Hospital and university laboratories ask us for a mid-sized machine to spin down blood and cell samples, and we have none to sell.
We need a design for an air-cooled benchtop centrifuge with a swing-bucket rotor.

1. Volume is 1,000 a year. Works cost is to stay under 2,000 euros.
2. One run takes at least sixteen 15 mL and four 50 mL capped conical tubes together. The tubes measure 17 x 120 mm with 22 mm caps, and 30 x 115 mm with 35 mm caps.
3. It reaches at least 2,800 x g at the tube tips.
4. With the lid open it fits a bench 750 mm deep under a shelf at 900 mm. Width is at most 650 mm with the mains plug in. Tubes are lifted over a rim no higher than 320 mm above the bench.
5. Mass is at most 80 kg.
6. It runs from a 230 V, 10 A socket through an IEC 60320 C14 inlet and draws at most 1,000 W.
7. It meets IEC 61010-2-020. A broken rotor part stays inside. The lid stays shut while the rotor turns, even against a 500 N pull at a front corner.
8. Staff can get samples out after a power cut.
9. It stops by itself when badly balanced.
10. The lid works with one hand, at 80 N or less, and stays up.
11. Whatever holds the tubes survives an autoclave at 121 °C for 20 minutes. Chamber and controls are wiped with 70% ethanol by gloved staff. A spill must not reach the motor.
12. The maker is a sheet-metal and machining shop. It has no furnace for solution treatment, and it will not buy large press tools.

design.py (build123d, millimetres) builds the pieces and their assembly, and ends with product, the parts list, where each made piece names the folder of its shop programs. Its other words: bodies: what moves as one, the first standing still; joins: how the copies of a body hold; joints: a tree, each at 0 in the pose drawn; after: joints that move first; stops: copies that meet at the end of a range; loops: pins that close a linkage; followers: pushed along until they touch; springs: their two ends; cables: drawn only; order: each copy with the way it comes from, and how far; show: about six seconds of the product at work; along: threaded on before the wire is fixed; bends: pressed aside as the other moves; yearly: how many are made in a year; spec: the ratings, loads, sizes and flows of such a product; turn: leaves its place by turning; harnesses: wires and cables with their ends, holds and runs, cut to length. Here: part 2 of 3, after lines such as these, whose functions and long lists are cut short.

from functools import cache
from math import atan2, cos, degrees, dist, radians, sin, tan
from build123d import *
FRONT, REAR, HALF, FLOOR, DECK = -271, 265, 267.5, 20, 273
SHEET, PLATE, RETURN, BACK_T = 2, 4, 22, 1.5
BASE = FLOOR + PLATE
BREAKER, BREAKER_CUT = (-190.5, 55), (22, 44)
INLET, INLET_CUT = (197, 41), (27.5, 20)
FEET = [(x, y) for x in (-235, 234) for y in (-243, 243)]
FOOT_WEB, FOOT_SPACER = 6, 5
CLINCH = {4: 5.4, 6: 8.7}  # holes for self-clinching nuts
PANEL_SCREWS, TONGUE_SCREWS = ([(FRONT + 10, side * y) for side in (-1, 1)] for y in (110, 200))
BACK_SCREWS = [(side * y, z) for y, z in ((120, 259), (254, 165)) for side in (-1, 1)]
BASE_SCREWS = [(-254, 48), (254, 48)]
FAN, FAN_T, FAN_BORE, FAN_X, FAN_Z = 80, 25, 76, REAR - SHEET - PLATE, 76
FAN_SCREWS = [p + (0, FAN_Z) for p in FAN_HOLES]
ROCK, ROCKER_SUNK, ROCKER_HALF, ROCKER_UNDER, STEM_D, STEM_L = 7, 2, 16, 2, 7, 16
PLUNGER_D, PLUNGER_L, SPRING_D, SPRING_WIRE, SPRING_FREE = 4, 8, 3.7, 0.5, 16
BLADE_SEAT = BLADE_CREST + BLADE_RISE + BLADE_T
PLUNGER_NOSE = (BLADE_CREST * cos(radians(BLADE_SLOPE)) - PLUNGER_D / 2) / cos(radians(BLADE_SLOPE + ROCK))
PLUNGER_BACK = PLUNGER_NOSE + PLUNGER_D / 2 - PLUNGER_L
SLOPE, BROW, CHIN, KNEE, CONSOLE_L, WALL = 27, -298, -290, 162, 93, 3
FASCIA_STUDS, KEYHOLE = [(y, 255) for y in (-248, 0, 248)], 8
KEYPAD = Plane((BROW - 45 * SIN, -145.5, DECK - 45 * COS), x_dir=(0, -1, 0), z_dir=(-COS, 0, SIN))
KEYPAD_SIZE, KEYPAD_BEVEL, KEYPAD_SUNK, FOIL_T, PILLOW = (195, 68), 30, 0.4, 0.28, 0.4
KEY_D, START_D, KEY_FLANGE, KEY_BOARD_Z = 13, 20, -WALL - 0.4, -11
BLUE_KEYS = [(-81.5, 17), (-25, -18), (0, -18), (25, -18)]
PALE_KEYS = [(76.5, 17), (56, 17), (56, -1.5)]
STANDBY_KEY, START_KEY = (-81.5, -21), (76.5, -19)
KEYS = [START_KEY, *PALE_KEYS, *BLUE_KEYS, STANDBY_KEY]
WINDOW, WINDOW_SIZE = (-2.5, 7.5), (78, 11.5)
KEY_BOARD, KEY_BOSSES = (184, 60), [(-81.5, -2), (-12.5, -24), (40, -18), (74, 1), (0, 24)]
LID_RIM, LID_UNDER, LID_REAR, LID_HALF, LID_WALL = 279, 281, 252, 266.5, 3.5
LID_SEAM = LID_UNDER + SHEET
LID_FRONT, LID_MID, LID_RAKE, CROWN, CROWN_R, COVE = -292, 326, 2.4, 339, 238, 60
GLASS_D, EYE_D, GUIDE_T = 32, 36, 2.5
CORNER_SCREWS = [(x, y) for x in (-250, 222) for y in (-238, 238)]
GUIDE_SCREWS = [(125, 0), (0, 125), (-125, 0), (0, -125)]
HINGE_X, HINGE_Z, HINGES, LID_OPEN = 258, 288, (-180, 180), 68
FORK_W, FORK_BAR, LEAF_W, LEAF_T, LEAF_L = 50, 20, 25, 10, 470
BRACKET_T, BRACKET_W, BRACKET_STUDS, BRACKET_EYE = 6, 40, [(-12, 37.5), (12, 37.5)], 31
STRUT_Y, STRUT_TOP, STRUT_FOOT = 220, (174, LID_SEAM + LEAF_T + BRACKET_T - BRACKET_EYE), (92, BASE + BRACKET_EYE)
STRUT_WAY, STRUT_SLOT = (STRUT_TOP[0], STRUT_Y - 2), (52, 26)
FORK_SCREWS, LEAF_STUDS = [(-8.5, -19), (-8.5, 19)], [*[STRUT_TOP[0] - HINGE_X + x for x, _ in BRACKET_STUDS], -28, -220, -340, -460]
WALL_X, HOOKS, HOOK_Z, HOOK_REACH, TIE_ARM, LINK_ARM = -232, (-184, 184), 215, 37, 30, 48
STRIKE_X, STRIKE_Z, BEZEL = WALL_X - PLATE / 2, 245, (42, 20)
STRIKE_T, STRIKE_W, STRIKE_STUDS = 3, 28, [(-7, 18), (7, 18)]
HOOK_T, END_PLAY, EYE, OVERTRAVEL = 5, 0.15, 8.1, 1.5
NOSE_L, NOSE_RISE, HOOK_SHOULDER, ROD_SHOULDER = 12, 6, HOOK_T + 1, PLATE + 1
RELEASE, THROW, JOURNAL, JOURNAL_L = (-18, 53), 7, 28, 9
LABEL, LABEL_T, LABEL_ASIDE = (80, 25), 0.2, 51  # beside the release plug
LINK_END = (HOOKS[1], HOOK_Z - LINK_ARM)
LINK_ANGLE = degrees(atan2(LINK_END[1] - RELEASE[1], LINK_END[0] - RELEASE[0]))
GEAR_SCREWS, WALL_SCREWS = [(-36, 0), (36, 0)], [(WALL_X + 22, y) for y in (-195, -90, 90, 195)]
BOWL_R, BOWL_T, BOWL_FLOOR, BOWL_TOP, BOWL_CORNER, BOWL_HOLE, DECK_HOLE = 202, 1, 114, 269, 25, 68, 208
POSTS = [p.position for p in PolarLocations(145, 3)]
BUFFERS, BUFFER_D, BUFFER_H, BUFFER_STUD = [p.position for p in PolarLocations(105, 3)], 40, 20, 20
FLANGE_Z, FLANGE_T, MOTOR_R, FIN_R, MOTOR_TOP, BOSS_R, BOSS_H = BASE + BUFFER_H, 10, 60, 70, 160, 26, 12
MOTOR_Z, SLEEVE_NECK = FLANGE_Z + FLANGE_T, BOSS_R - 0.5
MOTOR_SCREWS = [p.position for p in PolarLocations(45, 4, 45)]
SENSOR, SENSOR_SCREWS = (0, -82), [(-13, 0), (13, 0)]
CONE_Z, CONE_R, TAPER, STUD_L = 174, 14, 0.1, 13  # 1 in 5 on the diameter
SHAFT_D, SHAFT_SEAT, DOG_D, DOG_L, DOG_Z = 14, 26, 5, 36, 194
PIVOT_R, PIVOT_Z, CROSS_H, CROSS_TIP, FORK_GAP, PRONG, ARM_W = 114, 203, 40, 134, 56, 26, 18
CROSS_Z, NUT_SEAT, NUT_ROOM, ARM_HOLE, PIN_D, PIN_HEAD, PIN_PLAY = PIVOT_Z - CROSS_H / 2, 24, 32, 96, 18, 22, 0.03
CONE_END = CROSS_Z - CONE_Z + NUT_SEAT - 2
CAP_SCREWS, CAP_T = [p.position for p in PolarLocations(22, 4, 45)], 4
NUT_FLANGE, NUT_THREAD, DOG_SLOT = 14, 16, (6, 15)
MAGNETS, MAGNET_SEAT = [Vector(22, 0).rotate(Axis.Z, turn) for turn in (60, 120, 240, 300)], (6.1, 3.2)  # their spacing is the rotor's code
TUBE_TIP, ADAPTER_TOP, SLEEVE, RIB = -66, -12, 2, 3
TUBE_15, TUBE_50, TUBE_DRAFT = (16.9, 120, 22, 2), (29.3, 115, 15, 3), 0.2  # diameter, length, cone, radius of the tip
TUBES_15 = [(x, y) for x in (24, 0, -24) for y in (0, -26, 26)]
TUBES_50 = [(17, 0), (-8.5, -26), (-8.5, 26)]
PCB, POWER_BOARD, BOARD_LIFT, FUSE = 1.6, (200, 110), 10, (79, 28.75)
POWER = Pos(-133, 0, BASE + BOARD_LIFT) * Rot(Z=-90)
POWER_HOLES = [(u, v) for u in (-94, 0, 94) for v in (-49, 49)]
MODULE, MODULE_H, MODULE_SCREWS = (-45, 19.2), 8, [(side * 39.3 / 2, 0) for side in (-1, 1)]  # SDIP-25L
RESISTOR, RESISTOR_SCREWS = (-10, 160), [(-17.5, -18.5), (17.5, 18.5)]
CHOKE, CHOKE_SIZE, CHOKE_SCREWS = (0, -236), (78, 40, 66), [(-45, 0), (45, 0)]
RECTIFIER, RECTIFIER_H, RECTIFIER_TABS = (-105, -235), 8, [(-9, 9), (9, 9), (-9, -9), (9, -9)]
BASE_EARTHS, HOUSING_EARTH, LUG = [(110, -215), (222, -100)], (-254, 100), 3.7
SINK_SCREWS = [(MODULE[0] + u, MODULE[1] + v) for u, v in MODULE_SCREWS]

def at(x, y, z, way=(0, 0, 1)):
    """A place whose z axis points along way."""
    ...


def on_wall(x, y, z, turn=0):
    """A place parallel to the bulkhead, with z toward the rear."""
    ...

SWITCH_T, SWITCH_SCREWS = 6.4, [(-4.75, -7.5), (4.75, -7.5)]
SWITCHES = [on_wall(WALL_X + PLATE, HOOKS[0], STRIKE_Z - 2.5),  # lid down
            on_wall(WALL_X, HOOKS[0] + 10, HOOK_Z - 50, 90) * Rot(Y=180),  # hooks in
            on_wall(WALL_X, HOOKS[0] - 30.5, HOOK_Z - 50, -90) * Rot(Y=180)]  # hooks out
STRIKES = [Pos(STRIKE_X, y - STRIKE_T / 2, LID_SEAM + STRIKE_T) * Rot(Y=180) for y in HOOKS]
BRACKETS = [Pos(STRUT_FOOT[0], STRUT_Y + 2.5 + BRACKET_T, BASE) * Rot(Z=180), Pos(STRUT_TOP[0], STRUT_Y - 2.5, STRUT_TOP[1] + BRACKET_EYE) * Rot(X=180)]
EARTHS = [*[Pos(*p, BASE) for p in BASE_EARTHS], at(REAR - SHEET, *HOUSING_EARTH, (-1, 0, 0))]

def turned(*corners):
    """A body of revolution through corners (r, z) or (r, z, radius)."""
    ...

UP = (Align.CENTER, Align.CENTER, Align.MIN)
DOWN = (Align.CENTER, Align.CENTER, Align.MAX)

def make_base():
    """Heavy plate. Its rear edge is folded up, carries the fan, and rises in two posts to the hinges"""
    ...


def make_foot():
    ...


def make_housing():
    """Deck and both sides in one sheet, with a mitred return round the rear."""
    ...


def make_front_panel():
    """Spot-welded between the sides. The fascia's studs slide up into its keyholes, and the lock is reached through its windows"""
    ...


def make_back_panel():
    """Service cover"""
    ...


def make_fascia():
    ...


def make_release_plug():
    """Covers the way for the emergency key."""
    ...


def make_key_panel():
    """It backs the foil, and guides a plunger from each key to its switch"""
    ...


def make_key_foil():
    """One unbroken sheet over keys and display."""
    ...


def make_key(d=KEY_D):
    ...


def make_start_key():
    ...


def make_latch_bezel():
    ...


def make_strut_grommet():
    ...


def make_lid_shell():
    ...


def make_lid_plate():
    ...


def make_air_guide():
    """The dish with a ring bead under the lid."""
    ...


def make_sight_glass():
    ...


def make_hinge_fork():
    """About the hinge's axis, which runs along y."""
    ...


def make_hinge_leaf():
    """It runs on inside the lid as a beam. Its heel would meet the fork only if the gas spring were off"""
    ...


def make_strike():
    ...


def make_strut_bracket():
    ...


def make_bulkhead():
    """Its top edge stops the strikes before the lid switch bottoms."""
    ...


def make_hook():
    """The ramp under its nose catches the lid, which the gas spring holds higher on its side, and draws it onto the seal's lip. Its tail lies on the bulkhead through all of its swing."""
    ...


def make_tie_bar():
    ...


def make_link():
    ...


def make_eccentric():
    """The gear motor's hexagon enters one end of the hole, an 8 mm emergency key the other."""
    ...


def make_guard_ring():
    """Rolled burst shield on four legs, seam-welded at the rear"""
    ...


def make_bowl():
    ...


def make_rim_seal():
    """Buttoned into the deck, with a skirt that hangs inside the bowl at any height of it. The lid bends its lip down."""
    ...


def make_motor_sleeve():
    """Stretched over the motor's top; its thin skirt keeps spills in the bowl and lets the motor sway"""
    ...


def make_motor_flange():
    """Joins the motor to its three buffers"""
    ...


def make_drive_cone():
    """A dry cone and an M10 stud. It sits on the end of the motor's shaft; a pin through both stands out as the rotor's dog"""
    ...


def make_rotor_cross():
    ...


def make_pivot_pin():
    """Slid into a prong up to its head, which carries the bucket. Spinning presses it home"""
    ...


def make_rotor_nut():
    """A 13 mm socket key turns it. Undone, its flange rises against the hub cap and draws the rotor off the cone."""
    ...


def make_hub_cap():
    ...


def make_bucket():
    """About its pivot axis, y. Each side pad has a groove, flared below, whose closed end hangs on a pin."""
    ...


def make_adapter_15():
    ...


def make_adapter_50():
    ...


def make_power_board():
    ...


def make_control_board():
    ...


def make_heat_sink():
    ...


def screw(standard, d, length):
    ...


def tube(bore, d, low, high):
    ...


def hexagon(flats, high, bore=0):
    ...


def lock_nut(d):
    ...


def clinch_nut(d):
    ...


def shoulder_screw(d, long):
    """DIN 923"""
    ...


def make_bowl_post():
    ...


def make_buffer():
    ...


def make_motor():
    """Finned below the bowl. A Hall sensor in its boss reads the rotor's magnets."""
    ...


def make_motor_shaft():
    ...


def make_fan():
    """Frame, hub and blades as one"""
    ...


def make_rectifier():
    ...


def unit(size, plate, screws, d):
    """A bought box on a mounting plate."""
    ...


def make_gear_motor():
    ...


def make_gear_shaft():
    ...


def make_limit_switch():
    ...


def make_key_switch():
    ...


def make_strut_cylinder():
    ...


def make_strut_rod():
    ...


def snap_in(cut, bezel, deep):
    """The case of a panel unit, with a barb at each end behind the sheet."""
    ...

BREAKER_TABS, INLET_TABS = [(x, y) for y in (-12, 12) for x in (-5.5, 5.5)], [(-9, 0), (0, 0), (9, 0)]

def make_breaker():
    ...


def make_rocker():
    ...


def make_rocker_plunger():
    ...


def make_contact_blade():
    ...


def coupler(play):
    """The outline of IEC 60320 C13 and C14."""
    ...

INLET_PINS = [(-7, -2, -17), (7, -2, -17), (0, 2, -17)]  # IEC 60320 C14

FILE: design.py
def make_inlet():
    with BuildPart() as inlet:
        add(snap_in(INLET_CUT, (30, 22.5, 1.5), 40))
        extrude(coupler(0.3), amount=17, both=True, mode=Mode.SUBTRACT)
        for pin, long in zip(INLET_PINS, (12, 12, 15)):
            with Locations(pin):
                Box(2, 4, long, align=UP)
        with Locations(*[(x, y, -40) for x, y in INLET_TABS]):
            Box(0.8, 6.3, 8, align=DOWN)
    return inlet.part


def make_cord_plug():
    with BuildPart() as plug:
        extrude(coupler(0), amount=17, both=True)
        with BuildSketch(Plane.XY.offset(2)):
            add(coupler(0.8))
        extrude(amount=28, taper=3)
        with Locations((0, 0, 30)):
            Cone(7, 4.5, 24, align=UP)
        for z in range(35, 52, 5):
            add(tube(8, 16, z, z + 1.5), mode=Mode.SUBTRACT)
        with Locations(*INLET_PINS):
            Box(2, 4.2, 16, align=UP, mode=Mode.SUBTRACT)
    return plug.part


def make_warning_label():
    """Its back lies on z = 0."""
    with BuildPart() as label:
        with BuildSketch():
            RectangleRounded(*LABEL, 2)
        extrude(amount=-LABEL_T)
    return label.part


def make_tie_mount():
    with BuildPart() as mount:
        Box(19, 19, 1.5, align=UP)
        Box(8, 8, 5, align=UP)
        with Locations((0, 0, 2.5)):
            Box(5, 10, 2, mode=Mode.SUBTRACT)
    return mount.part


def sample_tube(d, long, cone, tip):
    r = d / 2
    return turned((0, 0), (tip, 0), (r - TUBE_DRAFT, cone), (r, long - 13), (r, long - 1), (r - 1, long - 1), (r - 1.2, cone), (tip - 0.7, 1), (0, 1))


def sample_cap(d, long, wide, high):
    return turned((0, long - 1), (d / 2, long - 1), (d / 2, long - high), (wide / 2, long - high), (wide / 2, long, 1), (0, long))


PLACES = [Rot(Z=turn) * Pos(PIVOT_R, 0, PIVOT_Z) for turn in (180, 0, 90, 270)]
SIDE = Plane.XZ.offset(HALF).location
ROCKER = SIDE * Pos(*BREAKER, -ROCKER_SUNK) * Rot(X=-ROCK)
TIES = [*[("Base-1", Pos(x, y, BASE) * Rot(Z=turn)) for x, y, turn in ((65, -197, 0), (-84, -203, 0), (-50, -148, 0), (-112, -165, 70), (120, -95, 160))],
        ("Bulkhead-1", on_wall(WALL_X + PLATE, -150, 150)), ("Bulkhead-1", on_wall(WALL_X + PLATE, -58, 88)), ("Front panel-1", on_wall(FRONT + SHEET, -100, 105, 90)),
        *[("Base-1", Pos(x, y, BASE) * Rot(Z=turn)) for x, y, turn in ((222, -175, 100), (70, -105, 45), (180, -62, 0), (-135, -130, 150))]]

if __name__ == "__main__":
    down, aft, fore = (0, 0, -1), (1, 0, 0), (-1, 0, 0)
    pad = KEYPAD.location
    lean = degrees(atan2(STRUT_TOP[0] - STRUT_FOOT[0], STRUT_TOP[1] - STRUT_FOOT[1]))
    hook_x, rod_x = WALL_X - HOOK_T - 0.05, WALL_X - HOOK_T - PLATE - 0.1
    foot, key, pin, bucket, pivot = make_foot(), make_key(), make_pivot_pin(), make_bucket(), shoulder_screw(6, ROD_SHOULDER)
    m3x8, m4x6, m4x8, m4x12, m5x12, m6x12 = (screw("ISO7380", *size) for size in ((3, 8), (4, 6), (4, 8), (4, 12), (5, 12), (6, 12)))
    leaf_studs = [(Pos(HINGE_X + x, y, LID_UNDER), BRACKET_T * (y > 0 and x in LEAF_STUDS[:2])) for y in HINGES[::-1] for x in LEAF_STUDS]
    strut_pivots = [BRACKETS[0] * at(0, BRACKET_T, BRACKET_EYE, (0, 1, 0)), BRACKETS[1] * at(0, 0, BRACKET_EYE, (0, -1, 0))]
    hook_pivots = [at(WALL_X, y, HOOK_Z, fore) for y in HOOKS]
    rod_pivots = [*[at(hook_x, y, HOOK_Z - TIE_ARM, fore) for y in HOOKS], at(hook_x, *LINK_END, fore)]
    small = [place * Pos(x, y, TUBE_TIP) for place in PLACES[:2] for x, y in TUBES_15]
    large = [place * Pos(x, y, TUBE_TIP) for place in PLACES[2:] for x, y in TUBES_50]
    assembly = Compound(children=[
        make_base(),  # Base-1
        make_guard_ring(),  # Guard ring-1
        *[Pos(p) * foot for p in FEET],  # Foot
        *[Pos(*p, BASE) * clinch_nut(6) for p in FEET],  # Clinch nut M6
        *[at(*p, FLOOR, down) * tube(6.2, 8, 0, FOOT_SPACER) for p in FEET],  # Foot spacer
        *[at(*p, FLOOR - FOOT_SPACER, down) * tube(6.4, 12, 0, 1.6) for p in FEET],  # Washer M6
        *[at(*p, FLOOR - FOOT_SPACER - 1.6, down) * screw("ISO7380", 6, 16) for p in FEET],  # Foot screw
        make_housing(),  # Housing-1
        make_front_panel(),  # Front panel-1
        *[Pos(*p, BASE + SHEET) * clinch_nut(4) for p in PANEL_SCREWS + TONGUE_SCREWS],  # Clinch nut M4
        *[at(REAR - SHEET, *p, fore) * clinch_nut(4) for p in BACK_SCREWS],  # Clinch nut M4
        *[at(*p, FLOOR, down) * m4x8 for p in PANEL_SCREWS],  # Panel screw
        on_wall(REAR, 0, 0) * make_back_panel(),  # Back panel-1
        *[at(REAR + BACK_T, *p, aft) * m4x8 for p in BACK_SCREWS + BASE_SCREWS],  # Panel screw
        *[Pos(STRIKE_X, y, DECK) * make_latch_bezel() for y in HOOKS],  # Latch bezel
        Pos(*STRUT_WAY, DECK) * make_strut_grommet(),  # Strut grommet-1
        SIDE * Pos(BREAKER) * make_breaker(),  # Breaker-1
        ROCKER * make_rocker(),  # Rocker-1
        ROCKER * Pos(Z=-PLUNGER_BACK) * tube(SPRING_D - 2 * SPRING_WIRE, SPRING_D, 0, PLUNGER_BACK),  # Rocker spring-1
        ROCKER * Pos(Z=-PLUNGER_NOSE) * make_rocker_plunger(),  # Rocker plunger-1
        SIDE * Pos(*BREAKER, -ROCKER_SUNK - BLADE_SEAT) * make_contact_blade(),  # Contact blade-1
        SIDE * Pos(INLET) * make_inlet(),  # Inlet-1
        SIDE * Pos(INLET) * make_cord_plug(),  # Cord plug-1

        make_fascia(),  # Fascia-1
        *[at(FRONT, *p, aft) * shoulder_screw(4, 2.5) for p in FASCIA_STUDS],  # Fascia stud
        *[at(*p, FLOOR - WALL + 0.1, down) * tube(4.3, 9, 0, 0.8) for p in TONGUE_SCREWS],  # Washer M4
        *[at(*p, FLOOR - WALL - 0.7, down) * m4x12 for p in TONGUE_SCREWS],  # Fascia screw
        at(CHIN, *RELEASE, fore) * make_release_plug(),  # Release plug-1
        on_wall(CHIN, RELEASE[0] + LABEL_ASIDE, RELEASE[1]) * make_warning_label(),  # Warning label-1
        pad * make_key_panel(),  # Key panel-1
        pad * Pos(Z=-KEYPAD_SUNK) * make_key_foil(),  # Key foil-1
        pad * Pos(START_KEY) * make_start_key(),  # Start key-1
        *[pad * Pos(p) * key for p in PALE_KEYS],  # Pale key
        *[pad * Pos(p) * key for p in BLUE_KEYS],  # Blue key
        pad * Pos(STANDBY_KEY) * key,  # Standby key-1
        pad * Pos(Z=KEY_BOARD_Z - PCB) * make_control_board(),  # Control board-1
        *[pad * Pos(*p, KEY_BOARD_Z) * make_key_switch() for p in KEYS],  # Key switch
        *[pad * Pos(*p, KEY_BOARD_Z) * tube(0, 3.5, 2, 7) for p in KEYS],  # Key stem
        pad * Pos(*WINDOW, KEY_BOARD_Z) * (Box(86, 20, 7.8, align=UP) + Box(77.4, 11, 10.2, align=UP)),  # Display-1
        *[pad * at(*p, KEY_BOARD_Z - PCB, down) * screw("TAPPING", 2.9, 9.5) for p in KEY_BOSSES],  # Keypad screw

        make_lid_shell(),  # Lid shell-1
        Pos(Z=LID_UNDER) * make_lid_plate(),  # Lid plate-1
        Pos(Z=LID_UNDER) * make_air_guide(),  # Air guide-1
        Pos(Z=CROWN) * make_sight_glass(),  # Sight glass-1
        *[at(*p, LID_SEAM, down) * tube(4, 5, -8, 0) for p in CORNER_SCREWS + GUIDE_SCREWS],  # Insert
        *[at(FRONT, *p, aft) * tube(4, 5, -8, 0) for p in FASCIA_STUDS],  # Insert
        *[at(*p, LID_UNDER, down) * m4x8 for p in CORNER_SCREWS],  # Lid screw
        *[at(*p, LID_UNDER - GUIDE_T, down) * m4x12 for p in GUIDE_SCREWS],  # Guide screw
        *[Pos(HINGE_X, y, HINGE_Z) * make_hinge_fork() for y in HINGES],  # Hinge fork
        *[Pos(HINGE_X, y, HINGE_Z) * make_hinge_leaf() for y in HINGES],  # Hinge leaf
        *[at(HINGE_X, y - FORK_W / 2, HINGE_Z, (0, 1, 0)) * tube(0, 6, 0, FORK_W) for y in HINGES],  # Hinge pin
        *[at(HINGE_X + u, y + v, DECK - SHEET - PLATE, down) * screw("ISO7380", 5, 16) for y in HINGES for u, v in FORK_SCREWS],  # Fork screw
        *[place * tube(0, 5, 0, 25) for place, bracket in leaf_studs if bracket],  # Bracket stud
        *[place * tube(0, 5, 0, 20) for place, bracket in leaf_studs if not bracket],  # Leaf stud
        *[place * Pos(Z=SHEET + LEAF_T + bracket) * lock_nut(5) for place, bracket in leaf_studs],  # Lock nut M5
        *[place * make_strike() for place in STRIKES],  # Strike
        *[place * at(*p, STRIKE_T + SHEET, down) * tube(0, 4, 0, 12) for place in STRIKES for p in STRIKE_STUDS],  # Strike stud
        *[place * at(*p, 0, down) * lock_nut(4) for place in STRIKES for p in STRIKE_STUDS],  # Lock nut M4
        *[place * make_strut_bracket() for place in BRACKETS],  # Strut bracket
        *[BRACKETS[0] * Pos(*p, -PLATE) * tube(0, 5, 0, 20) for p in BRACKET_STUDS],  # Base stud
        *[BRACKETS[0] * Pos(*p, BRACKET_T) * lock_nut(5) for p in BRACKET_STUDS],  # Lock nut M5
        Pos(STRUT_TOP[0], STRUT_Y, STRUT_TOP[1]) * Rot(Y=180 + lean) * make_strut_cylinder(),  # Gas spring-1
        Pos(STRUT_FOOT[0], STRUT_Y, STRUT_FOOT[1]) * Rot(Y=lean) * make_strut_rod(),  # Gas spring rod-1
        *[place * pivot for place in strut_pivots],  # Strut screw
        *[place * Pos(Z=-BRACKET_T - 3) * hexagon(10, 3, 6) for place in strut_pivots],  # Thin nut

        make_bulkhead(),  # Bulkhead-1
        *[Pos(*p, BASE + PLATE) * clinch_nut(6) for p in WALL_SCREWS],  # Clinch nut M6
        *[at(*p, FLOOR, down) * m6x12 for p in WALL_SCREWS],  # Bulkhead screw
        *[on_wall(hook_x, y, HOOK_Z) * make_hook() for y in HOOKS],  # Hook
        on_wall(rod_x, HOOKS[0], HOOK_Z - TIE_ARM) * make_tie_bar(),  # Tie bar-1
        on_wall(rod_x, *RELEASE, LINK_ANGLE) * Pos(THROW, 0) * make_link(),  # Link-1
        *[place * shoulder_screw(6, HOOK_SHOULDER) for place in hook_pivots],  # Shoulder screw
        *[place * pivot for place in rod_pivots],  # Rod screw
        *[place * Pos(Z=-PLATE - 3) * hexagon(10, 3, 6) for place in hook_pivots],  # Thin nut
        *[place * Pos(Z=-HOOK_T - 3) * hexagon(10, 3, 6) for place in rod_pivots],  # Thin nut
        on_wall(WALL_X - 0.5, *RELEASE, LINK_ANGLE) * make_eccentric(),  # Eccentric-1
        on_wall(WALL_X - 12, *RELEASE, LINK_ANGLE) * at(-9, 0, 0, fore) * tube(0, 3, -5, 0),  # Set screw-1
        on_wall(WALL_X + PLATE, *RELEASE) * make_gear_motor(),  # Gear motor-1
        on_wall(WALL_X + PLATE, *RELEASE, LINK_ANGLE) * make_gear_shaft(),  # Gear motor shaft-1
        *[on_wall(WALL_X + PLATE, *RELEASE) * Pos(*p, 2) * m4x6 for p in GEAR_SCREWS],  # Gear motor screw
        *[place * make_limit_switch() for place in SWITCHES],  # Limit switch
        *[place * at(0, out, SWITCH_T / 2, (0, 1, 0)) * tube(0, 2.5, -7.5, 0) for place, out in zip(SWITCHES, (2.5, 2, 4))],  # Switch plunger
        *[place * Pos(*p, SWITCH_T) * screw("ISO4762", 2, 10) for place in SWITCHES for p in SWITCH_SCREWS],  # Switch screw

        *[Pos(p.X, p.Y, BASE) * make_buffer() for p in BUFFERS],  # Buffer
        Pos(Z=FLANGE_Z) * make_motor_flange(),  # Motor flange-1
        *[Pos(p.X, p.Y, MOTOR_Z) * lock_nut(8) for p in BUFFERS],  # Lock nut M8
        *[at(p.X, p.Y, FLOOR, down) * lock_nut(8) for p in BUFFERS],  # Lock nut M8
        Pos(Z=MOTOR_Z) * make_motor(),  # Motor-1
        Pos(Z=MOTOR_Z) * make_motor_shaft(),  # Motor shaft-1
        *[at(p.X, p.Y, FLANGE_Z, down) * screw("ISO4762", 6, 20) for p in MOTOR_SCREWS],  # Motor screw
        Pos(Z=CONE_Z) * make_drive_cone(),  # Drive cone-1
        at(-DOG_L / 2, 0, DOG_Z, aft) * tube(0, DOG_D, 0, DOG_L),  # Drive pin-1
        Pos(*SENSOR, MOTOR_Z) * unit((16, 16, 12), (34, 12, 3), SENSOR_SCREWS, 3.4),  # Imbalance sensor-1
        *[Pos(*SENSOR, MOTOR_Z) * Pos(*p, 3) * m3x8 for p in SENSOR_SCREWS],  # Sensor screw
        *[Pos(p.X, p.Y, BASE) * make_bowl_post() for p in POSTS],  # Bowl post
        *[at(p.X, p.Y, FLOOR, down) * m5x12 for p in POSTS],  # Post screw
        make_bowl(),  # Bowl-1
        *[Pos(p.X, p.Y, BOWL_FLOOR + BOWL_T) * tube(5.7, 10, 0, 1) for p in POSTS],  # Sealing washer
        *[Pos(p.X, p.Y, BOWL_FLOOR + BOWL_T + 1) * (hexagon(8, 3.5) + tube(0, 5, -10, 0)) for p in POSTS],  # Bowl screw
        make_rim_seal(),  # Rim seal-1
        make_motor_sleeve(),  # Motor sleeve-1

        Pos(Z=CROSS_Z) * make_rotor_cross(),  # Rotor cross-1
        *[place * at(0, side * FORK_GAP, 0, (0, side, 0)) * pin for place in PLACES for side in (-1, 1)],  # Pivot pin
        *[Pos(p.X, p.Y, CROSS_Z + MAGNET_SEAT[1] - 3) * tube(0, 6, 0, 3) for p in MAGNETS],  # Code magnet
        Pos(Z=CROSS_Z + NUT_SEAT) * make_rotor_nut(),  # Rotor nut-1
        Pos(Z=CROSS_Z + CROSS_H) * make_hub_cap(),  # Hub cap-1
        *[Pos(p.X, p.Y, CROSS_Z + CROSS_H + CAP_T) * screw("ISO7380", 3, 10) for p in CAP_SCREWS],  # Hub screw
        *[place * bucket for place in PLACES],  # Bucket
        *[place * make_adapter_15() for place in PLACES[:2]],  # Adapter 15
        *[place * make_adapter_50() for place in PLACES[2:]],  # Adapter 50
        *[place * sample_tube(*TUBE_15) for place in small],  # Tube 15
        *[place * sample_cap(*TUBE_15[:2], 22, 11) for place in small],  # Tube cap 15
        *[place * sample_tube(*TUBE_50) for place in large],  # Tube 50
        *[place * sample_cap(*TUBE_50[:2], 35, 13) for place in large],  # Tube cap 50

        *[POWER * Pos(*p, -BOARD_LIFT - PLATE) * tube(3, 4.2, 0, BOARD_LIFT + PLATE) for p in POWER_HOLES],  # Standoff
        POWER * make_power_board(),  # Power board-1
        *[POWER * Pos(*p, PCB) * m3x8 for p in POWER_HOLES],  # Board screw
        POWER * Pos(*MODULE, PCB) * unit((44.4, 22, MODULE_H), (43, 26, 1), MODULE_SCREWS, 3.4),  # Inverter module-1
        POWER * Pos(*MODULE, PCB + MODULE_H) * make_heat_sink(),  # Heat sink-1
        *[POWER * at(*p, 0, down) * screw("ISO7380", 3, 16) for p in SINK_SCREWS],  # Sink screw
        Pos(*RESISTOR, BASE) * unit((65, 27, 25), (65, 47, 3.5), RESISTOR_SCREWS, 4.5),  # Brake resistor-1
        *[Pos(*RESISTOR, BASE) * Pos(*p, 3.5) * m4x8 for p in RESISTOR_SCREWS],  # Resistor screw
        Pos(*CHOKE, BASE) * unit(CHOKE_SIZE, (100, 40, 2), CHOKE_SCREWS, 4.5),  # Choke-1
        *[Pos(*CHOKE, BASE) * Pos(*p, 2) * m4x6 for p in CHOKE_SCREWS],  # Choke screw
        Pos(*RECTIFIER, BASE) * make_rectifier(),  # Rectifier-1
        Pos(*RECTIFIER, BASE + RECTIFIER_H) * m4x12,  # Rectifier screw-1
        on_wall(FAN_X - FAN_T, 0, FAN_Z) * make_fan(),  # Fan-1
        *[at(FAN_X + PLATE, p.X, p.Y, aft) * screw("TAPPING", 4.8, 16) for p in FAN_SCREWS],  # Fan screw
        *[at(*p, FLOOR, down) * screw("ISO7380", 4, 16) for p in BASE_EARTHS],  # Earth stud
        at(REAR, *HOUSING_EARTH, fore) * tube(0, 4, 0, 12),  # Housing stud-1
        *[place * tube(4.3, 8, 0, 0.5) for place in EARTHS],  # Toothed washer
        *[place * Pos(Z=0.5) * hexagon(7, 3.2, 4) for place in EARTHS],  # Earth nut
        *[place * Pos(Z=LUG + lugs) * lock_nut(4) for place, lugs in zip(EARTHS, (1, 2, 1))],  # Lock nut M4
        *[place * make_tie_mount() for _, place in TIES],  # Tie mount
    ])


def each(name, last, first=1):
    return [f"{name}-{k}" for k in range(first, last + 1)]


def made(folder, material, finish, **more):
    return {"folder": folder, "material": material, "finish": finish, **more}


def bought(what, finish, material, grams, **more):
    return {"bought": what, "finish": finish, "material": material, "grams": grams, **more}


def thread(d, pitch, start, end, male=True, x=0, y=0):
    return {"male": male, "d": d, "pitch": pitch, "from": [x, y, start], "to": [x, y, end]}


def joint(name, kind, on, moves, place, axis, span=None, **more):
    return {"name": name, "type": kind, "on": on, "moves": moves, "at": place, "axis": axis, **({"range": span} if span else {}), **more}


def put(copies, way=(0, 0, 1), travel=25):
    return {"put": [copies] if isinstance(copies, str) else copies, "from": way, "travel": travel}


def lead(copies, *moves):
    return {"put": copies, "path": moves}


def group(name, first, *steps):
    return {"group": name, "steps": [{"put": [first]}, *steps]}


def socket(ref, board="Power board-1", **more):
    return {"board": board, "ref": ref, **more}


def end(on, by, place, out, **more):
    return {"on": on, "by": by, "at": place, "out": out, **more}


def spades(on, unit, deep, tabs):
    pins = {str(k): (unit[0] + x, deep - HALF, unit[1] + z) for k, (x, z) in enumerate(tabs, 1)}
    return end(on, "spade 6.3", sum(map(Vector, pins.values()), Vector()) / len(pins), LEFT, pins=pins)


def lug(stud, place, out):
    return end(stud, "ring M4", (place * Pos(Z=LUG)).position, out, row=place.z_axis.direction)


def ties(*numbers):
    return {f"tie{k}": {"tie": f"Tie mount-{k}", "at": (TIES[k - 1][1] * Pos(Z=8)).position, "along": TIES[k - 1][1].x_axis.direction} for k in numbers}


def wires(nets, start, ends, size, amps):
    """A wire for each net, from the pins of start in turn."""
    colours = ("red", "black", "yellow", "orange", "violet", "grey", "white", "brown", "blue", "green", "pink")
    return [[net, f"{start}.{k + 1}", to, f"{size} {colours[k]}", amps] for k, (net, to) in enumerate(zip(nets.split(), ends))]


def act(name, moves, grip, place, by, *curve, hold="Housing-1"):
    return {"act": name, "joint": moves, "from": curve[0][0], "to": curve[-1][0], "grip": grip, "at": place, "hold": hold, "by": by, "curve": curve, "source": "worked"}


def pins(count, *ends):
    return [f"{name}.{k}" for name in ends for k in range(1, count + 1)]


ABOVE, BELOW, AFT, FORE, LEFT, RIGHT = (0, 0, 1), (0, 0, -1), (1, 0, 0), (-1, 0, 0), (0, 1, 0), (0, -1, 0)
PAINT, CASE, ZINC, STAINLESS, BLUE = "#e4e4e1 paint", "#e4e4e1 plastic", "zinc steel", "stainless steel", "#1c2178 plastic"
S235, S355, DC01, AL7075, EPDM = "mild steel S235", "structural steel S355", "steel DC01", "aluminium 7075-T6", "rubber EPDM"
MOTOR = "three-phase induction motor 230 V 750 W from 4000 to 14000 rpm, finned, with ball bearings, thermal cut-out, speed sensor and Hall sensor"
GEAR_MOTOR = "spur gear motor 12 V 0.4 A, 15 rpm, 1 N m, 8 mm hexagon shaft"
STRUT = "gas spring 300 N, 6/15, stroke 120, 325 between its eyes"
MAINS_SWITCH = f"two-pole rocker switch with thermal circuit breaker 250 V 12 A, with its compression spring {SPRING_WIRE} x {SPRING_D}, free length {SPRING_FREE}, 12.5 active coils, 1.55 N/mm"
CLICK, SPRING_END = ["Rocker plunger-1", "Contact blade-1"], (ROCKER * Pos(Z=-PLUNGER_BACK)).position
SHOULDER_SCREW, ROD_SCREW = (bought(f"shoulder screw DIN 923 M6x{long}, 8.8", ZINC, "steel", 6, threads=[thread(6, 1, 0, -9)]) for long in (HOOK_SHOULDER, ROD_SHOULDER))
LOADS = [[f"Bucket-{k + 1}", f"Adapter {size}-{k % 2 + 1}", *[c for name in ("Tube", "Tube cap") for c in each(f"{name} {size}", count * (k % 2 + 1), count * (k % 2) + 1)]]
         for k, (size, count) in enumerate(((15, 9), (15, 9), (50, 3), (50, 3)))]
SAMPLE = ["Tube 15-1", "Tube cap 15-1", "Tube 50-1", "Tube cap 50-1"]
OPEN = {"latch": 180, "lid": LID_OPEN}
NUT_TURNS, LID_DOWN = 7.5 * 360, -degrees(OVERTRAVEL / (HINGE_X - WALL_X))
LID_GRIP, CAP_GRIP = (-265, 0, 315.4), (-PIVOT_R - TUBES_15[0][0], 0, PIVOT_Z + TUBE_TIP + 116)
KEY_CAPS = ["Start key-1", *each("Pale key", 3), *each("Blue key", 4), "Standby key-1"]
KEY_CURVE = (0, 0), (0.15, 3.2), (0.25, 2.6), (0.3, 4.5)  # the switch and the foil together
STRUT_PINS = [Vector(x, STRUT_Y, z) for x, z in (STRUT_FOOT, STRUT_TOP)]
STRUT_AXIS = STRUT_PINS[1] - STRUT_PINS[0]
REAR_WAY = (-20, 0, 0), (0, 30, 0), (50, 0, 0)
LID_STUDS = each("Bracket stud", 2) + each("Leaf stud", 10) + each("Strike stud", 4)

product = {
    "name": "Benchtop centrifuge with swing-bucket rotor",
    "yearly": 1000,
    "pieces": {
        "Base": made("base", S235, ZINC),
        "Guard ring": made("guard_ring", S235, ZINC),
        "Foot": made("foot", "rubber NR", "#4a4a4c rubber"),
        "Housing": made("housing", DC01, PAINT),
        "Front panel": made("front_panel", DC01, PAINT),
        "Back panel": made("back_panel", DC01, PAINT),
        "Latch bezel": made("latch_bezel", EPDM, "black rubber"),
        "Strut grommet": made("strut_grommet", EPDM, "black rubber"),
        "Fascia": made("fascia", "ABS V0", CASE),
        "Release plug": made("release_plug", "TPE", "#cfcfcc plastic"),
        "Key panel": made("key_panel", "ABS V0", "#b4b8c6 plastic"),
        "Key foil": made("key_foil", "PET", "clear", flexible=True),
        "Start key": made("start_key", "ABS", BLUE),
        "Blue key": made("key", "ABS", BLUE),
        "Pale key": made("key", "ABS", "#e6e6f2 plastic"),
        "Standby key": made("key", "ABS", "#f2efa0 plastic"),
        "Control board": made("control_board", "FR4", "green"),
        "Lid shell": made("lid_shell", "ABS V0", CASE),
        "Lid plate": made("lid_plate", DC01, PAINT),
        "Air guide": made("air_guide", "ABS V0", CASE),
        "Sight glass": made("sight_glass", "PC", "clear"),
        "Hinge fork": made("hinge_fork", S235, ZINC),
        "Hinge leaf": made("hinge_leaf", S235, ZINC),
        "Strike": made("strike", "stainless steel 304", STAINLESS),
        "Strut bracket": made("strut_bracket", S355, ZINC),
        "Bulkhead": made("bulkhead", S235, ZINC),
        "Hook": made("hook", S355, ZINC),
        "Tie bar": made("tie_bar", S235, ZINC),
        "Link": made("link", S235, ZINC),
        "Eccentric": made("eccentric", "brass C360", "brass"),

        "Motor flange": made("motor_flange", S235, ZINC),
        "Drive cone": made("drive_cone", "stainless steel 17-4PH", STAINLESS, threads=[thread(10, 1.5, CONE_END + 3, CONE_END + STUD_L)]),
        "Bowl": made("bowl", "stainless steel 304", STAINLESS),
        "Rim seal": made("rim_seal", EPDM, "black rubber"),
        "Motor sleeve": made("motor_sleeve", EPDM, "black rubber"),
        "Rotor cross": made("rotor_cross", AL7075, "aluminium"),
        "Pivot pin": made("pivot_pin", "stainless steel 17-4PH", STAINLESS),
        "Rotor nut": made("rotor_nut", "stainless steel 303", STAINLESS, threads=[thread(10, 1.5, 0, NUT_THREAD, False)]),
        "Hub cap": made("hub_cap", "aluminium 5052-H32", "black anodised aluminium"),
        "Bucket": made("bucket", AL7075, "aluminium"),
        "Adapter 15": made("adapter_15", "PP medical", "#34363c plastic"),
        "Adapter 50": made("adapter_50", "PP medical", "#28307c plastic"),
        "Power board": made("power_board", "FR4", "green"),
        "Heat sink": made("heat_sink", "aluminium 6063-T6", "aluminium"),
        "Motor": bought(MOTOR, "aluminium", "aluminium", 6000, threads=[thread(6, 1, 0, 14, False, p.X, p.Y) for p in MOTOR_SCREWS]),
        "Motor shaft": bought(MOTOR, "steel", "steel", 150),
        "Gear motor": bought(GEAR_MOTOR, ZINC, "steel", 170),
        "Gear motor shaft": bought(GEAR_MOTOR, "steel", "steel", 15),
        "Gas spring": bought(STRUT, "black paint", "steel", 80),
        "Gas spring rod": bought(STRUT, "chrome", "steel", 45),
        "Breaker": bought(MAINS_SWITCH, "#7b8198 plastic", "PA6 V0", 28),
        "Rocker": bought(MAINS_SWITCH, "#0b6494 plastic", "PA6 V0", 3),
        "Rocker plunger": bought(MAINS_SWITCH, "white plastic", "PA6 V0", 0.1),
        "Contact blade": bought(MAINS_SWITCH, "brass", "brass C260", 0.8),
        "Rocker spring": bought(MAINS_SWITCH, "steel", "spring steel", 0.2),
        "Inlet": bought("mains inlet IEC 60320 C14 with line filter 250 V 10 A, snap-in", "black plastic", "PA6 V0", 45),
        "Cord plug": bought("C13 plug of a mains cord 250 V 10 A", "#3c3c42 plastic", "PVC", 30),
        "Limit switch": bought("subminiature microswitch with long-travel plunger and leads, 30 V 1 A", "black plastic", "PBT-GF30", 2),
        "Switch plunger": bought("subminiature microswitch with long-travel plunger and leads, 30 V 1 A", "red plastic", "acetal (POM)", 0.1),
        "Key switch": bought("tactile switch 6x6x7, 2.6 N", "black plastic", "PA6", 0.3),
        "Key stem": bought("tactile switch 6x6x7, 2.6 N", "black plastic", "PA6", 0.05),
        "Display": bought("LCD display 16x1, I2C, with LED backlight, 5 V 0.2 W", "#8fb012 plastic", "glass", 22),
        "Inverter module": bought("three-phase IGBT power module 600 V 14 A, SDIP-25L", "black plastic", "epoxy", 13),
        "Brake resistor": bought("aluminium-housed brake resistor 470 ohm 100 W, with leads and built-in thermal fuse", "aluminium", "aluminium", 115),
        "Choke": bought("mains choke 3 mH 6 A, EI 78, with leads", "#55565a paint", "steel", 950),
        "Rectifier": bought("bridge rectifier GBPC2510, 1000 V 25 A, with insulated base and 6.3 tabs", "black plastic", "epoxy", 16),
        "Fan": bought("axial fan 80x80x25, 12 V 3 W, 85 m3/h, with leads", "black plastic", "PBT-GF30 V0", 85),
        "Drive pin": bought("stainless dowel pin 5 m6 x 36", STAINLESS, "stainless steel 303", 5.5),
        "Imbalance sensor": bought("accelerometer sensor 5 V, with leads", "black plastic", "PBT-GF30", 12),
        "Buffer": bought("rubber buffer 40x20 with two M8 studs, 65 Shore A, 550 N/mm axial, 80 N/mm shear", "black rubber", "rubber NR", 75,
                         threads=[thread(8, 1.25, 0, -BUFFER_STUD), thread(8, 1.25, BUFFER_H, BUFFER_H + BUFFER_STUD)]),
        "Bowl post": bought("hexagon spacer M5x90, female-female", ZINC, "steel", 58, threads=[thread(5, 0.8, 0, 12, False), thread(5, 0.8, 90, 78, False)]),
        "Tie mount": bought("self-adhesive cable tie mount 19x19", "white plastic", "PA6", 1),
        "Warning label": bought("self-adhesive polyester label 80x25, laminated, printed 'WARNING: rotor may still turn. Look through the window first. Open only when it stands still.'",
                                "#f4c400 plastic", "PET", 0.6),
        "Toothed washer": bought("toothed lock washer DIN 6798 A4.3", ZINC, "steel", 0.1),
        "Sealing washer": bought("bonded sealing washer 5.7x10x1, stainless with EPDM lip", STAINLESS, "stainless steel 304", 0.3),
        "Foot spacer": bought("spacer sleeve 6.2x8x5", ZINC, "steel", 0.8),
        "Shoulder screw": SHOULDER_SCREW,
        "Strut screw": ROD_SCREW,
        "Rod screw": ROD_SCREW,
        "Fascia stud": bought("shoulder screw DIN 923 M4x2.5", ZINC, "steel", 2, threads=[thread(4, 0.7, 0, -6)]),
        "Tube 15": bought("conical tube 15 ml with screw cap", "clear", "PP medical", 5, prop=True),
        "Tube cap 15": bought("conical tube 15 ml with screw cap", "#1596d0 plastic", "PP medical", 1.5, prop=True),
        "Tube 50": bought("conical tube 50 ml with screw cap", "clear", "PP medical", 10, prop=True),
        "Tube cap 50": bought("conical tube 50 ml with screw cap", "#1596d0 plastic", "PP medical", 3, prop=True),
        # machine screws that have no lock nut are set with thread locker
        **{name: {"bought": size} for size, names in {
            "ISO4762 M2x10": ["Switch screw"], "ISO4762 M6x20": ["Motor screw"], "ISO4026 M3x5": ["Set screw"], "MAGNET 6x3": ["Code magnet"],
            "ISO7380 M3x8": ["Sensor screw", "Board screw"], "ISO7380 M3x10 A2": ["Hub screw"], "ISO7380 M3x16": ["Sink screw"],
            "ISO7380 M4x6": ["Gear motor screw", "Choke screw"], "ISO7380 M4x8": ["Panel screw", "Lid screw", "Resistor screw"],
            "ISO7380 M4x12": ["Guide screw", "Fascia screw", "Rectifier screw"], "ISO7380 M4x16": ["Earth stud"], "ISO7380 M5x16": ["Fork screw"],
            "ISO4017 M5x10 A2": ["Bowl screw"], "ISO7380 M5x12": ["Post screw"], "ISO7380 M6x12": ["Bulkhead screw"], "ISO7380 M6x16": ["Foot screw"],
            "STUD M4x12": ["Strike stud", "Housing stud"], "STUD M5x20": ["Leaf stud", "Base stud"], "STUD M5x25": ["Bracket stud"],
            **{f"CLINCH M{d}": [f"Clinch nut M{d}"] for d in CLINCH}, **{f"ISO10511 M{d}": [f"Lock nut M{d}"] for d in (4, 5, 8)},
            "TAPPING 2.9x9.5": ["Keypad screw"], "TAPPING 4.8x16": ["Fan screw"], "ISO4032 M4": ["Earth nut"], "ISO4035 M6": ["Thin nut"],
            "ISO7089 M4": ["Washer M4"], "ISO7089 M6": ["Washer M6"], "ISO2338 6x50": ["Hinge pin"], "INSERT M4x8": ["Insert"], "STANDOFF M3x14": ["Standoff"]}.items() for name in names},
    },
    "bodies": {
        "frame": ["Base-1"],
        "lid": ["Lid shell-1", "Lid plate-1", "Air guide-1", "Sight glass-1", "Strut bracket-2", "Strut screw-2", *each("Insert", 8), *each("Lid screw", 4),
                *each("Guide screw", 4), *each("Hinge leaf", 2), *each("Strike", 2), *LID_STUDS, *each("Lock nut M5", 12), *each("Lock nut M4", 4), "Thin nut-2"],
        "strut": ["Gas spring-1"], "strut rod": ["Gas spring rod-1"],
        "eccentric": ["Eccentric-1", "Gear motor shaft-1", "Set screw-1"], "link": ["Link-1"], "tie bar": ["Tie bar-1"],
        "right hook": ["Hook-1", "Rod screw-1", "Thin nut-5"], "left hook": ["Hook-2", *each("Rod screw", 3, 2), *each("Thin nut", 7, 6)],
        **{f"plunger {k}": [f"Switch plunger-{k}"] for k in (1, 2, 3)},
        "shaft": ["Motor shaft-1", "Drive cone-1", "Drive pin-1"],
        "rotor": ["Rotor cross-1", "Hub cap-1", *each("Pivot pin", 8), *each("Hub screw", 4), *each("Code magnet", 4)], "rotor nut": ["Rotor nut-1"],
        **{f"bucket {k}": [c for c in load if c not in SAMPLE] for k, load in enumerate(LOADS, 1)},
        "sample": SAMPLE[:2], "large sample": SAMPLE[2:],  # every tube and adapter lifts out as these do
        "rocker": ["Rocker-1", "Rocker spring-1"], "rocker plunger": ["Rocker plunger-1"], "plug": ["Cord plug-1"],
        **{f"key {k}": [cap, f"Key stem-{k}"] for k, cap in enumerate(KEY_CAPS, 1)},  # a plunger only lies on its stem, and the foil dishes with it
    },
    "joins": [
        ["Guard ring-1", "Base-1", "weld"],  # MIG fillets round the legs
        ["Front panel-1", "Housing-1", "weld"],  # spot welds along both flanges
        *[[c, sheet, "press"] for sheet, clinched in {
            "Base-1": each("Standoff", 6) + each("Base stud", 2) + each("Clinch nut M6", 4), "Bulkhead-1": each("Clinch nut M6", 8, 5), "Lid plate-1": LID_STUDS,
            "Front panel-1": each("Clinch nut M4", 4), "Housing-1": ["Housing stud-1", *each("Clinch nut M4", 8, 5)]}.items() for c in clinched],
        *[[f"Tie mount-{k}", on, "glue"] for k, (on, _) in enumerate(TIES, 1)],
        *[[c, "Housing-1", "snap"] for c in ("Breaker-1", "Inlet-1", "Strut grommet-1", *each("Latch bezel", 2))],
        ["Release plug-1", "Fascia-1", "snap"], ["Warning label-1", "Fascia-1", "glue"], ["Key panel-1", "Fascia-1", "glue"], ["Key foil-1", "Key panel-1", "glue"],
        *[[c, "Control board-1", "solder"] for c in ("Display-1", *each("Key switch", 9))], ["Inverter module-1", "Power board-1", "solder"],
        ["Sight glass-1", "Lid shell-1", "glue"],
        *[[c, "Lid shell-1", "press"] for c in each("Insert", 8)], *[[c, "Fascia-1", "press"] for c in each("Insert", 11, 9)],  # the knurled inserts are melted in
        *[[f"Hinge pin-{k}", f"Hinge fork-{k}", "press"] for k in (1, 2)],
        ["Drive cone-1", "Motor shaft-1", "glue"], ["Drive pin-1", "Drive cone-1", "press"],  # retaining compound takes up the play
        ["Rim seal-1", "Housing-1", "snap"], ["Motor sleeve-1", "Bowl-1", "snap"],  # both are drawn as moulded, not as stretched and squeezed
        *[[c, "Rotor cross-1", "glue"] for c in each("Pivot pin", 8) + each("Code magnet", 4)],  # retaining compound, which also seals the bores
        *[[load[1], load[0], "rests"] for load in LOADS],
        *[[c, load[1], "rests"] for load in LOADS for c in load[2:] if "cap" not in c and c not in SAMPLE],
    ],
    "joints": [
        joint("latch", "hinge", "frame", "eccentric", (WALL_X, *RELEASE), FORE),
        joint("link", "hinge", "eccentric", "link", (on_wall(WALL_X, *RELEASE, LINK_ANGLE) * Pos(THROW, 0)).position, FORE),
        joint("left hook", "hinge", "frame", "left hook", (WALL_X, HOOKS[1], HOOK_Z), FORE),
        joint("right hook", "hinge", "frame", "right hook", (WALL_X, HOOKS[0], HOOK_Z), FORE),
        joint("tie bar", "hinge", "left hook", "tie bar", (WALL_X, HOOKS[1], HOOK_Z - TIE_ARM), FORE),
        joint("lid", "hinge", "frame", "lid", (HINGE_X, 0, HINGE_Z), LEFT, [LID_DOWN, LID_OPEN], after={"latch": 180}, holds_by=["Gas spring-1", "Gas spring rod-1"]),
        joint("strut foot", "hinge", "frame", "strut rod", STRUT_PINS[0], LEFT),
        joint("strut", "slide", "strut rod", "strut", STRUT_PINS[1], STRUT_AXIS),
        *[joint(f"plunger {k}", "slide", "frame", f"plunger {k}", (place * Pos(Z=SWITCH_T / 2)).position, place.y_axis.direction, span)
          for k, place, span in zip((1, 2, 3), SWITCHES, ([-2, 1.5], [-1.5, 2], [-3.5, 0]))],
        joint("spin", "hinge", "frame", "shaft", (0, 0, CONE_Z), ABOVE),
        joint("rotor", "slide", "shaft", "rotor", (0, 0, CROSS_Z), ABOVE, [0, NUT_SEAT + STUD_L], comes_out=True),  # once off its stud, the nut goes with it
        joint("rotor nut", "screw", "shaft", "rotor nut", (0, 0, CROSS_Z + NUT_SEAT), ABOVE, [0, NUT_TURNS], pitch=1.5, comes_out=True, after=OPEN),
        # the lid must be up only to lift a bucket off; they swing with it shut
        *[joint(f"bucket {k}", "turn-slide", "rotor", f"bucket {k}", place.position, ABOVE, {"turn": [0, 90], "slide": [0, 100]},
                about=-place.y_axis.direction, holds_by="load", comes_out=True, after=OPEN) for k, place in enumerate(PLACES, 1)],
        joint("tube", "slide", "bucket 1", "sample", (PLACES[0] * Pos(TUBES_15[0])).position, ABOVE, [0, 100], comes_out=True, after=OPEN, holds_by="hand"),
        joint("large tube", "slide", "bucket 3", "large sample", (PLACES[2] * Pos(TUBES_50[0])).position, ABOVE, [0, 100], comes_out=True, after=OPEN, holds_by="hand"),
        joint("plug", "slide", "frame", "plug", (INLET[0], -HALF, INLET[1]), RIGHT, [0, 18], loose=True),
        joint("mains", "hinge", "frame", "rocker", ROCKER.position, AFT, [0, 2 * ROCK], holds_by=CLICK),
        joint("rocker plunger", "slide", "rocker", "rocker plunger", SPRING_END, ROCKER.z_axis.direction, [0, 0.7]),
        *[joint(f"key {k}", "slide", "frame", f"key {k}", KEYPAD.from_local_coords(p), -KEYPAD.z_dir, [0, 0.3]) for k, p in enumerate(KEYS, 1)],
    ],
    "loops": [
        {"between": ["link", "left hook"], "at": (WALL_X, *LINK_END), "axis": FORE},
        {"between": ["tie bar", "right hook"], "at": (WALL_X, HOOKS[0], HOOK_Z - TIE_ARM), "axis": FORE},
        {"between": ["strut", "lid"], "at": STRUT_PINS[1], "axis": LEFT},
    ],
    "followers": [{"joint": f"plunger {k}", "between": [f"Switch plunger-{k}", cam], "toward": 1} for k, cam in enumerate(("Strike-1", "Hook-1", "Hook-1"), 1)]
    + [{"joint": "rotor", "between": ["Hub cap-1", "Rotor nut-1"], "toward": -1}, {"joint": "rocker plunger", "between": CLICK, "toward": -1}],
    "springs": [{"copy": "Gas spring-1", "from": ["frame", STRUT_PINS[0]], "to": ["lid", STRUT_PINS[1]]},  # its gas pushes the rod out
                {"copy": "Rocker spring-1", "from": ["rocker", ROCKER.position], "to": ["rocker plunger", SPRING_END]}],
    "bends": [["Rim seal-1", "Lid plate-1"]],
    "stops": [
        {"joint": "lid", "at": LID_OPEN, "between": ["Gas spring rod-1", "Gas spring-1"]},
        {"joint": "lid", "at": LID_DOWN, "between": ["Strike-1", "Bulkhead-1"]},
        {"joint": "rotor nut", "at": 0, "between": ["Rotor nut-1", "Rotor cross-1"]},
        *[{"joint": "mains", "at": turn, "between": ["Rocker-1", "Breaker-1"]} for turn in (0, 2 * ROCK)],
    ],
    "order": [
        {"put": ["Base-1"]}, put(each("Standoff", 6) + each("Base stud", 2), BELOW), put(each("Clinch nut M6", 4)), put("Guard ring-1"),
        put(each("Earth stud", 2), BELOW), put(each("Toothed washer", 2)), put(each("Earth nut", 2)),
        *[put(each(name, 4), BELOW, 35) for name in ("Foot", "Foot spacer", "Washer M6", "Foot screw")],
        group("lock", "Bulkhead-1", put(each("Clinch nut M6", 8, 5)), put(["Gear motor-1", "Gear motor shaft-1"], AFT, 50), put(each("Gear motor screw", 2), AFT, 40),
              put(["Limit switch-1", "Switch plunger-1"], AFT), put(each("Switch screw", 2) + each("Tie mount", 7, 6), AFT),
              put(each("Hook", 2), FORE), put(["Tie bar-1", "Link-1"], FORE), put(each("Shoulder screw", 2) + each("Rod screw", 3), FORE), put(each("Thin nut", 7, 3), AFT),
              put("Eccentric-1", FORE), put("Set screw-1", (0, -cos(radians(LINK_ANGLE)), -sin(radians(LINK_ANGLE)))),
              *[put([f"Limit switch-{k}", f"Switch plunger-{k}"], FORE) for k in (2, 3)], put(each("Switch screw", 6, 3), FORE)),
        put("@lock", FORE, 90), put(each("Bulkhead screw", 4), BELOW),
        put([*each("Buffer", 3), *each("Bowl post", 3), "Brake resistor-1", "Tie mount-5", *each("Tie mount", 12, 9)], travel=260), lead(each("Tie mount", 4), (0, 0, 20), (0, -150, 0)),
        put(["Choke-1", "Rectifier-1"], RIGHT, 60), put([*each("Choke screw", 2), "Rectifier screw-1"], travel=250), put("Fan-1", travel=240), put(each("Fan screw", 4), AFT),
        put(each("Resistor screw", 2), travel=250), put(each("Post screw", 3) + each("Lock nut M8", 6, 4), BELOW),
        *[lead(copies, (0, 0, 38), (0, 100, 0)) for copies in (["Strut bracket-1"], each("Lock nut M5", 14, 13))],
        group("drive", "Motor flange-1", put(["Motor-1", "Motor shaft-1"]), put(each("Motor screw", 4), BELOW), put("Drive cone-1", travel=30),
              put("Drive pin-1", FORE, 40), put("Imbalance sensor-1"), put(each("Sensor screw", 2))),
        put("@drive", travel=240), put(each("Lock nut M8", 3), travel=220),
        group("inverter", "Power board-1", put("Inverter module-1"), put("Heat sink-1", travel=50), put(each("Sink screw", 2), BELOW)),  # with heat paste between
        put("@inverter", travel=240), put(each("Board screw", 6), travel=240),
        group("keypad", "Control board-1", put("Display-1", KEYPAD.z_dir), *[put([f"Key switch-{k}", f"Key stem-{k}"], KEYPAD.z_dir) for k in range(1, 10)]),
        group("console", "Key panel-1", put(KEY_CAPS, -KEYPAD.z_dir),
              put("@keypad", -KEYPAD.z_dir), put(each("Keypad screw", 5), -KEYPAD.z_dir), put("Key foil-1", KEYPAD.z_dir)),
        group("cabinet", "Housing-1", put(["Housing stud-1"], AFT), put(each("Clinch nut M4", 8, 5), FORE, 560),
              group("front", "Front panel-1", put(each("Clinch nut M4", 4), travel=250)), put("@front", FORE),
              lead(["Toothed washer-3"], *REAR_WAY), lead(["Earth nut-3"], *REAR_WAY), lead(["Tie mount-8"], (35, 0, 0), (0, 0, -250)),
              put(["Strut grommet-1", *each("Latch bezel", 2)]),
              put(["Breaker-1", "Rocker-1", "Rocker spring-1", *CLICK], RIGHT, 50), put("Inlet-1", RIGHT, 60)),
        put("@cabinet", travel=260), put(each("Panel screw", 2), BELOW), lead(each("Lock nut M4", 6, 5), (0, 0, 50), (180, 0, 0)), lead(["Lock nut M4-7"], *REAR_WAY),
        group("fascia", "Fascia-1", put(each("Insert", 11, 9), AFT), put(each("Fascia stud", 3), AFT), put("@console", KEYPAD.z_dir, 40), put(["Release plug-1", "Warning label-1"], FORE)),
        put("Bowl-1", travel=170), put(each("Sealing washer", 3)), put(each("Bowl screw", 3)), put("Motor sleeve-1", travel=170), put("Rim seal-1"),
        group("rotor", "Rotor cross-1", *[put(f"Pivot pin-{2 * k + n}", place.y_axis.direction * side, 30) for k, place in enumerate(PLACES) for n, side in ((1, 1), (2, -1))],
              put(each("Code magnet", 4), BELOW), put("Rotor nut-1"), put("Hub cap-1"), put(each("Hub screw", 4))),
        # the user loads these last, through the open lid, and screws the nut down
        put("@rotor", travel=110), put(each("Bucket", 4), travel=160), put([load[1] for load in LOADS], travel=160),
        *[put([f"Tube {size}-{k}", f"Tube cap {size}-{k}"], travel=150) for size, count in ((15, 18), (50, 6)) for k in range(1, count + 1)],
        group("lid", "Lid plate-1", put(LID_STUDS, BELOW, 30), put(each("Strike", 2) + each("Hinge leaf", 2), travel=50), put("Strut bracket-2", travel=50),
              put(each("Lock nut M5", 12) + each("Lock nut M4", 4)), put(each("Hinge fork", 2), BELOW), put(each("Hinge pin", 2), RIGHT, 60),
              group("shell", "Lid shell-1", put(each("Insert", 8), BELOW), put("Sight glass-1")), put("@shell"),
              put("Air guide-1", BELOW), put(each("Lid screw", 4) + each("Guide screw", 4), BELOW),
              put(["Gas spring-1", "Gas spring rod-1"], LEFT), put("Strut screw-2", LEFT, 15), put("Thin nut-2", RIGHT, 10)),
        lead(["@lid"], (0, 0, 45), STRUT_AXIS),  # with the hooks turned open by the emergency key
        *[lead(each("Fork screw", k + 1, k), (0, 0, -35), (0, y, 0), (40, 0, 0)) for k, y in ((1, 70), (3, -70))],
        lead(["Strut screw-1"], (0, -22, 0), (0, 0, 25), (120, 0, 0), (0, 28, 0), (80, 0, 0)), lead(["Thin nut-1"], (0, 6, 0), (0, 0, 25), (200, 0, 0)),
        lead(["@fascia"], (0, 0, -KEYHOLE), (-50, 0, 0)), put(each("Washer M4", 2), BELOW), put(each("Fascia screw", 2), BELOW),
        put("Back panel-1", AFT), put(each("Panel screw", 8, 3), AFT), put("Cord plug-1", RIGHT),
    ],
    "harnesses": [
        {"name": "Mains cord",
         "ends": {"plug": end("Inlet-1", "C13", (INLET[0], -HALF - 54, INLET[1]), RIGHT, drawn="Cord plug-1"), "wall": {"by": "open", "at": (190, -480, 4), "out": LEFT}},
         "runs": [["plug", 170, "wall"]],
         "cables": [{"kind": "3x1 cable", "d": 7, "from": "plug", "to": "wall",
                     "cores": [["LINE", "L", "1", "brown", 6], ["NEUTRAL", "N", "2", "blue", 6], ["PE", "PE", "3", "green-yellow", 0]]}]},
        {"name": "Mains", "after": "@cabinet",
         "ends": {"inlet": spades("Inlet-1", INLET, 44, INLET_TABS), "feed": spades("Breaker-1", BREAKER, 36, BREAKER_TABS[:2]),
                  "earth": lug("Earth stud-1", EARTHS[0], AFT)},
         "holds": ties(1, 2),
         "runs": [["inlet", 145, (170, -195, 40), "tie1", 150, "tie2", 121, (-170, -197, 40), "feed"], ["inlet", 95, (165, -205, 32), "earth"]],
         "wires": [["LINE", "inlet.1", "feed.1", "1.5 mm2 brown", 6], ["NEUTRAL", "inlet.3", "feed.2", "1.5 mm2 blue", 6], ["PE", "inlet.2", "earth.1", "1.5 mm2 green-yellow"]]},
        {"name": "Switched mains", "after": "@cabinet",
         "ends": {"load": spades("Breaker-1", BREAKER, 36, BREAKER_TABS[2:]), "board": socket("J1")},
         "holds": ties(4), "runs": [["load", 110, (-160, -200, 62), "tie4", 130, (-106, -112, 88), "board"]],
         "wires": [["L", "load.1", "board.2", "1.5 mm2 brown", 6], ["N", "load.2", "board.1", "1.5 mm2 blue", 6]]},
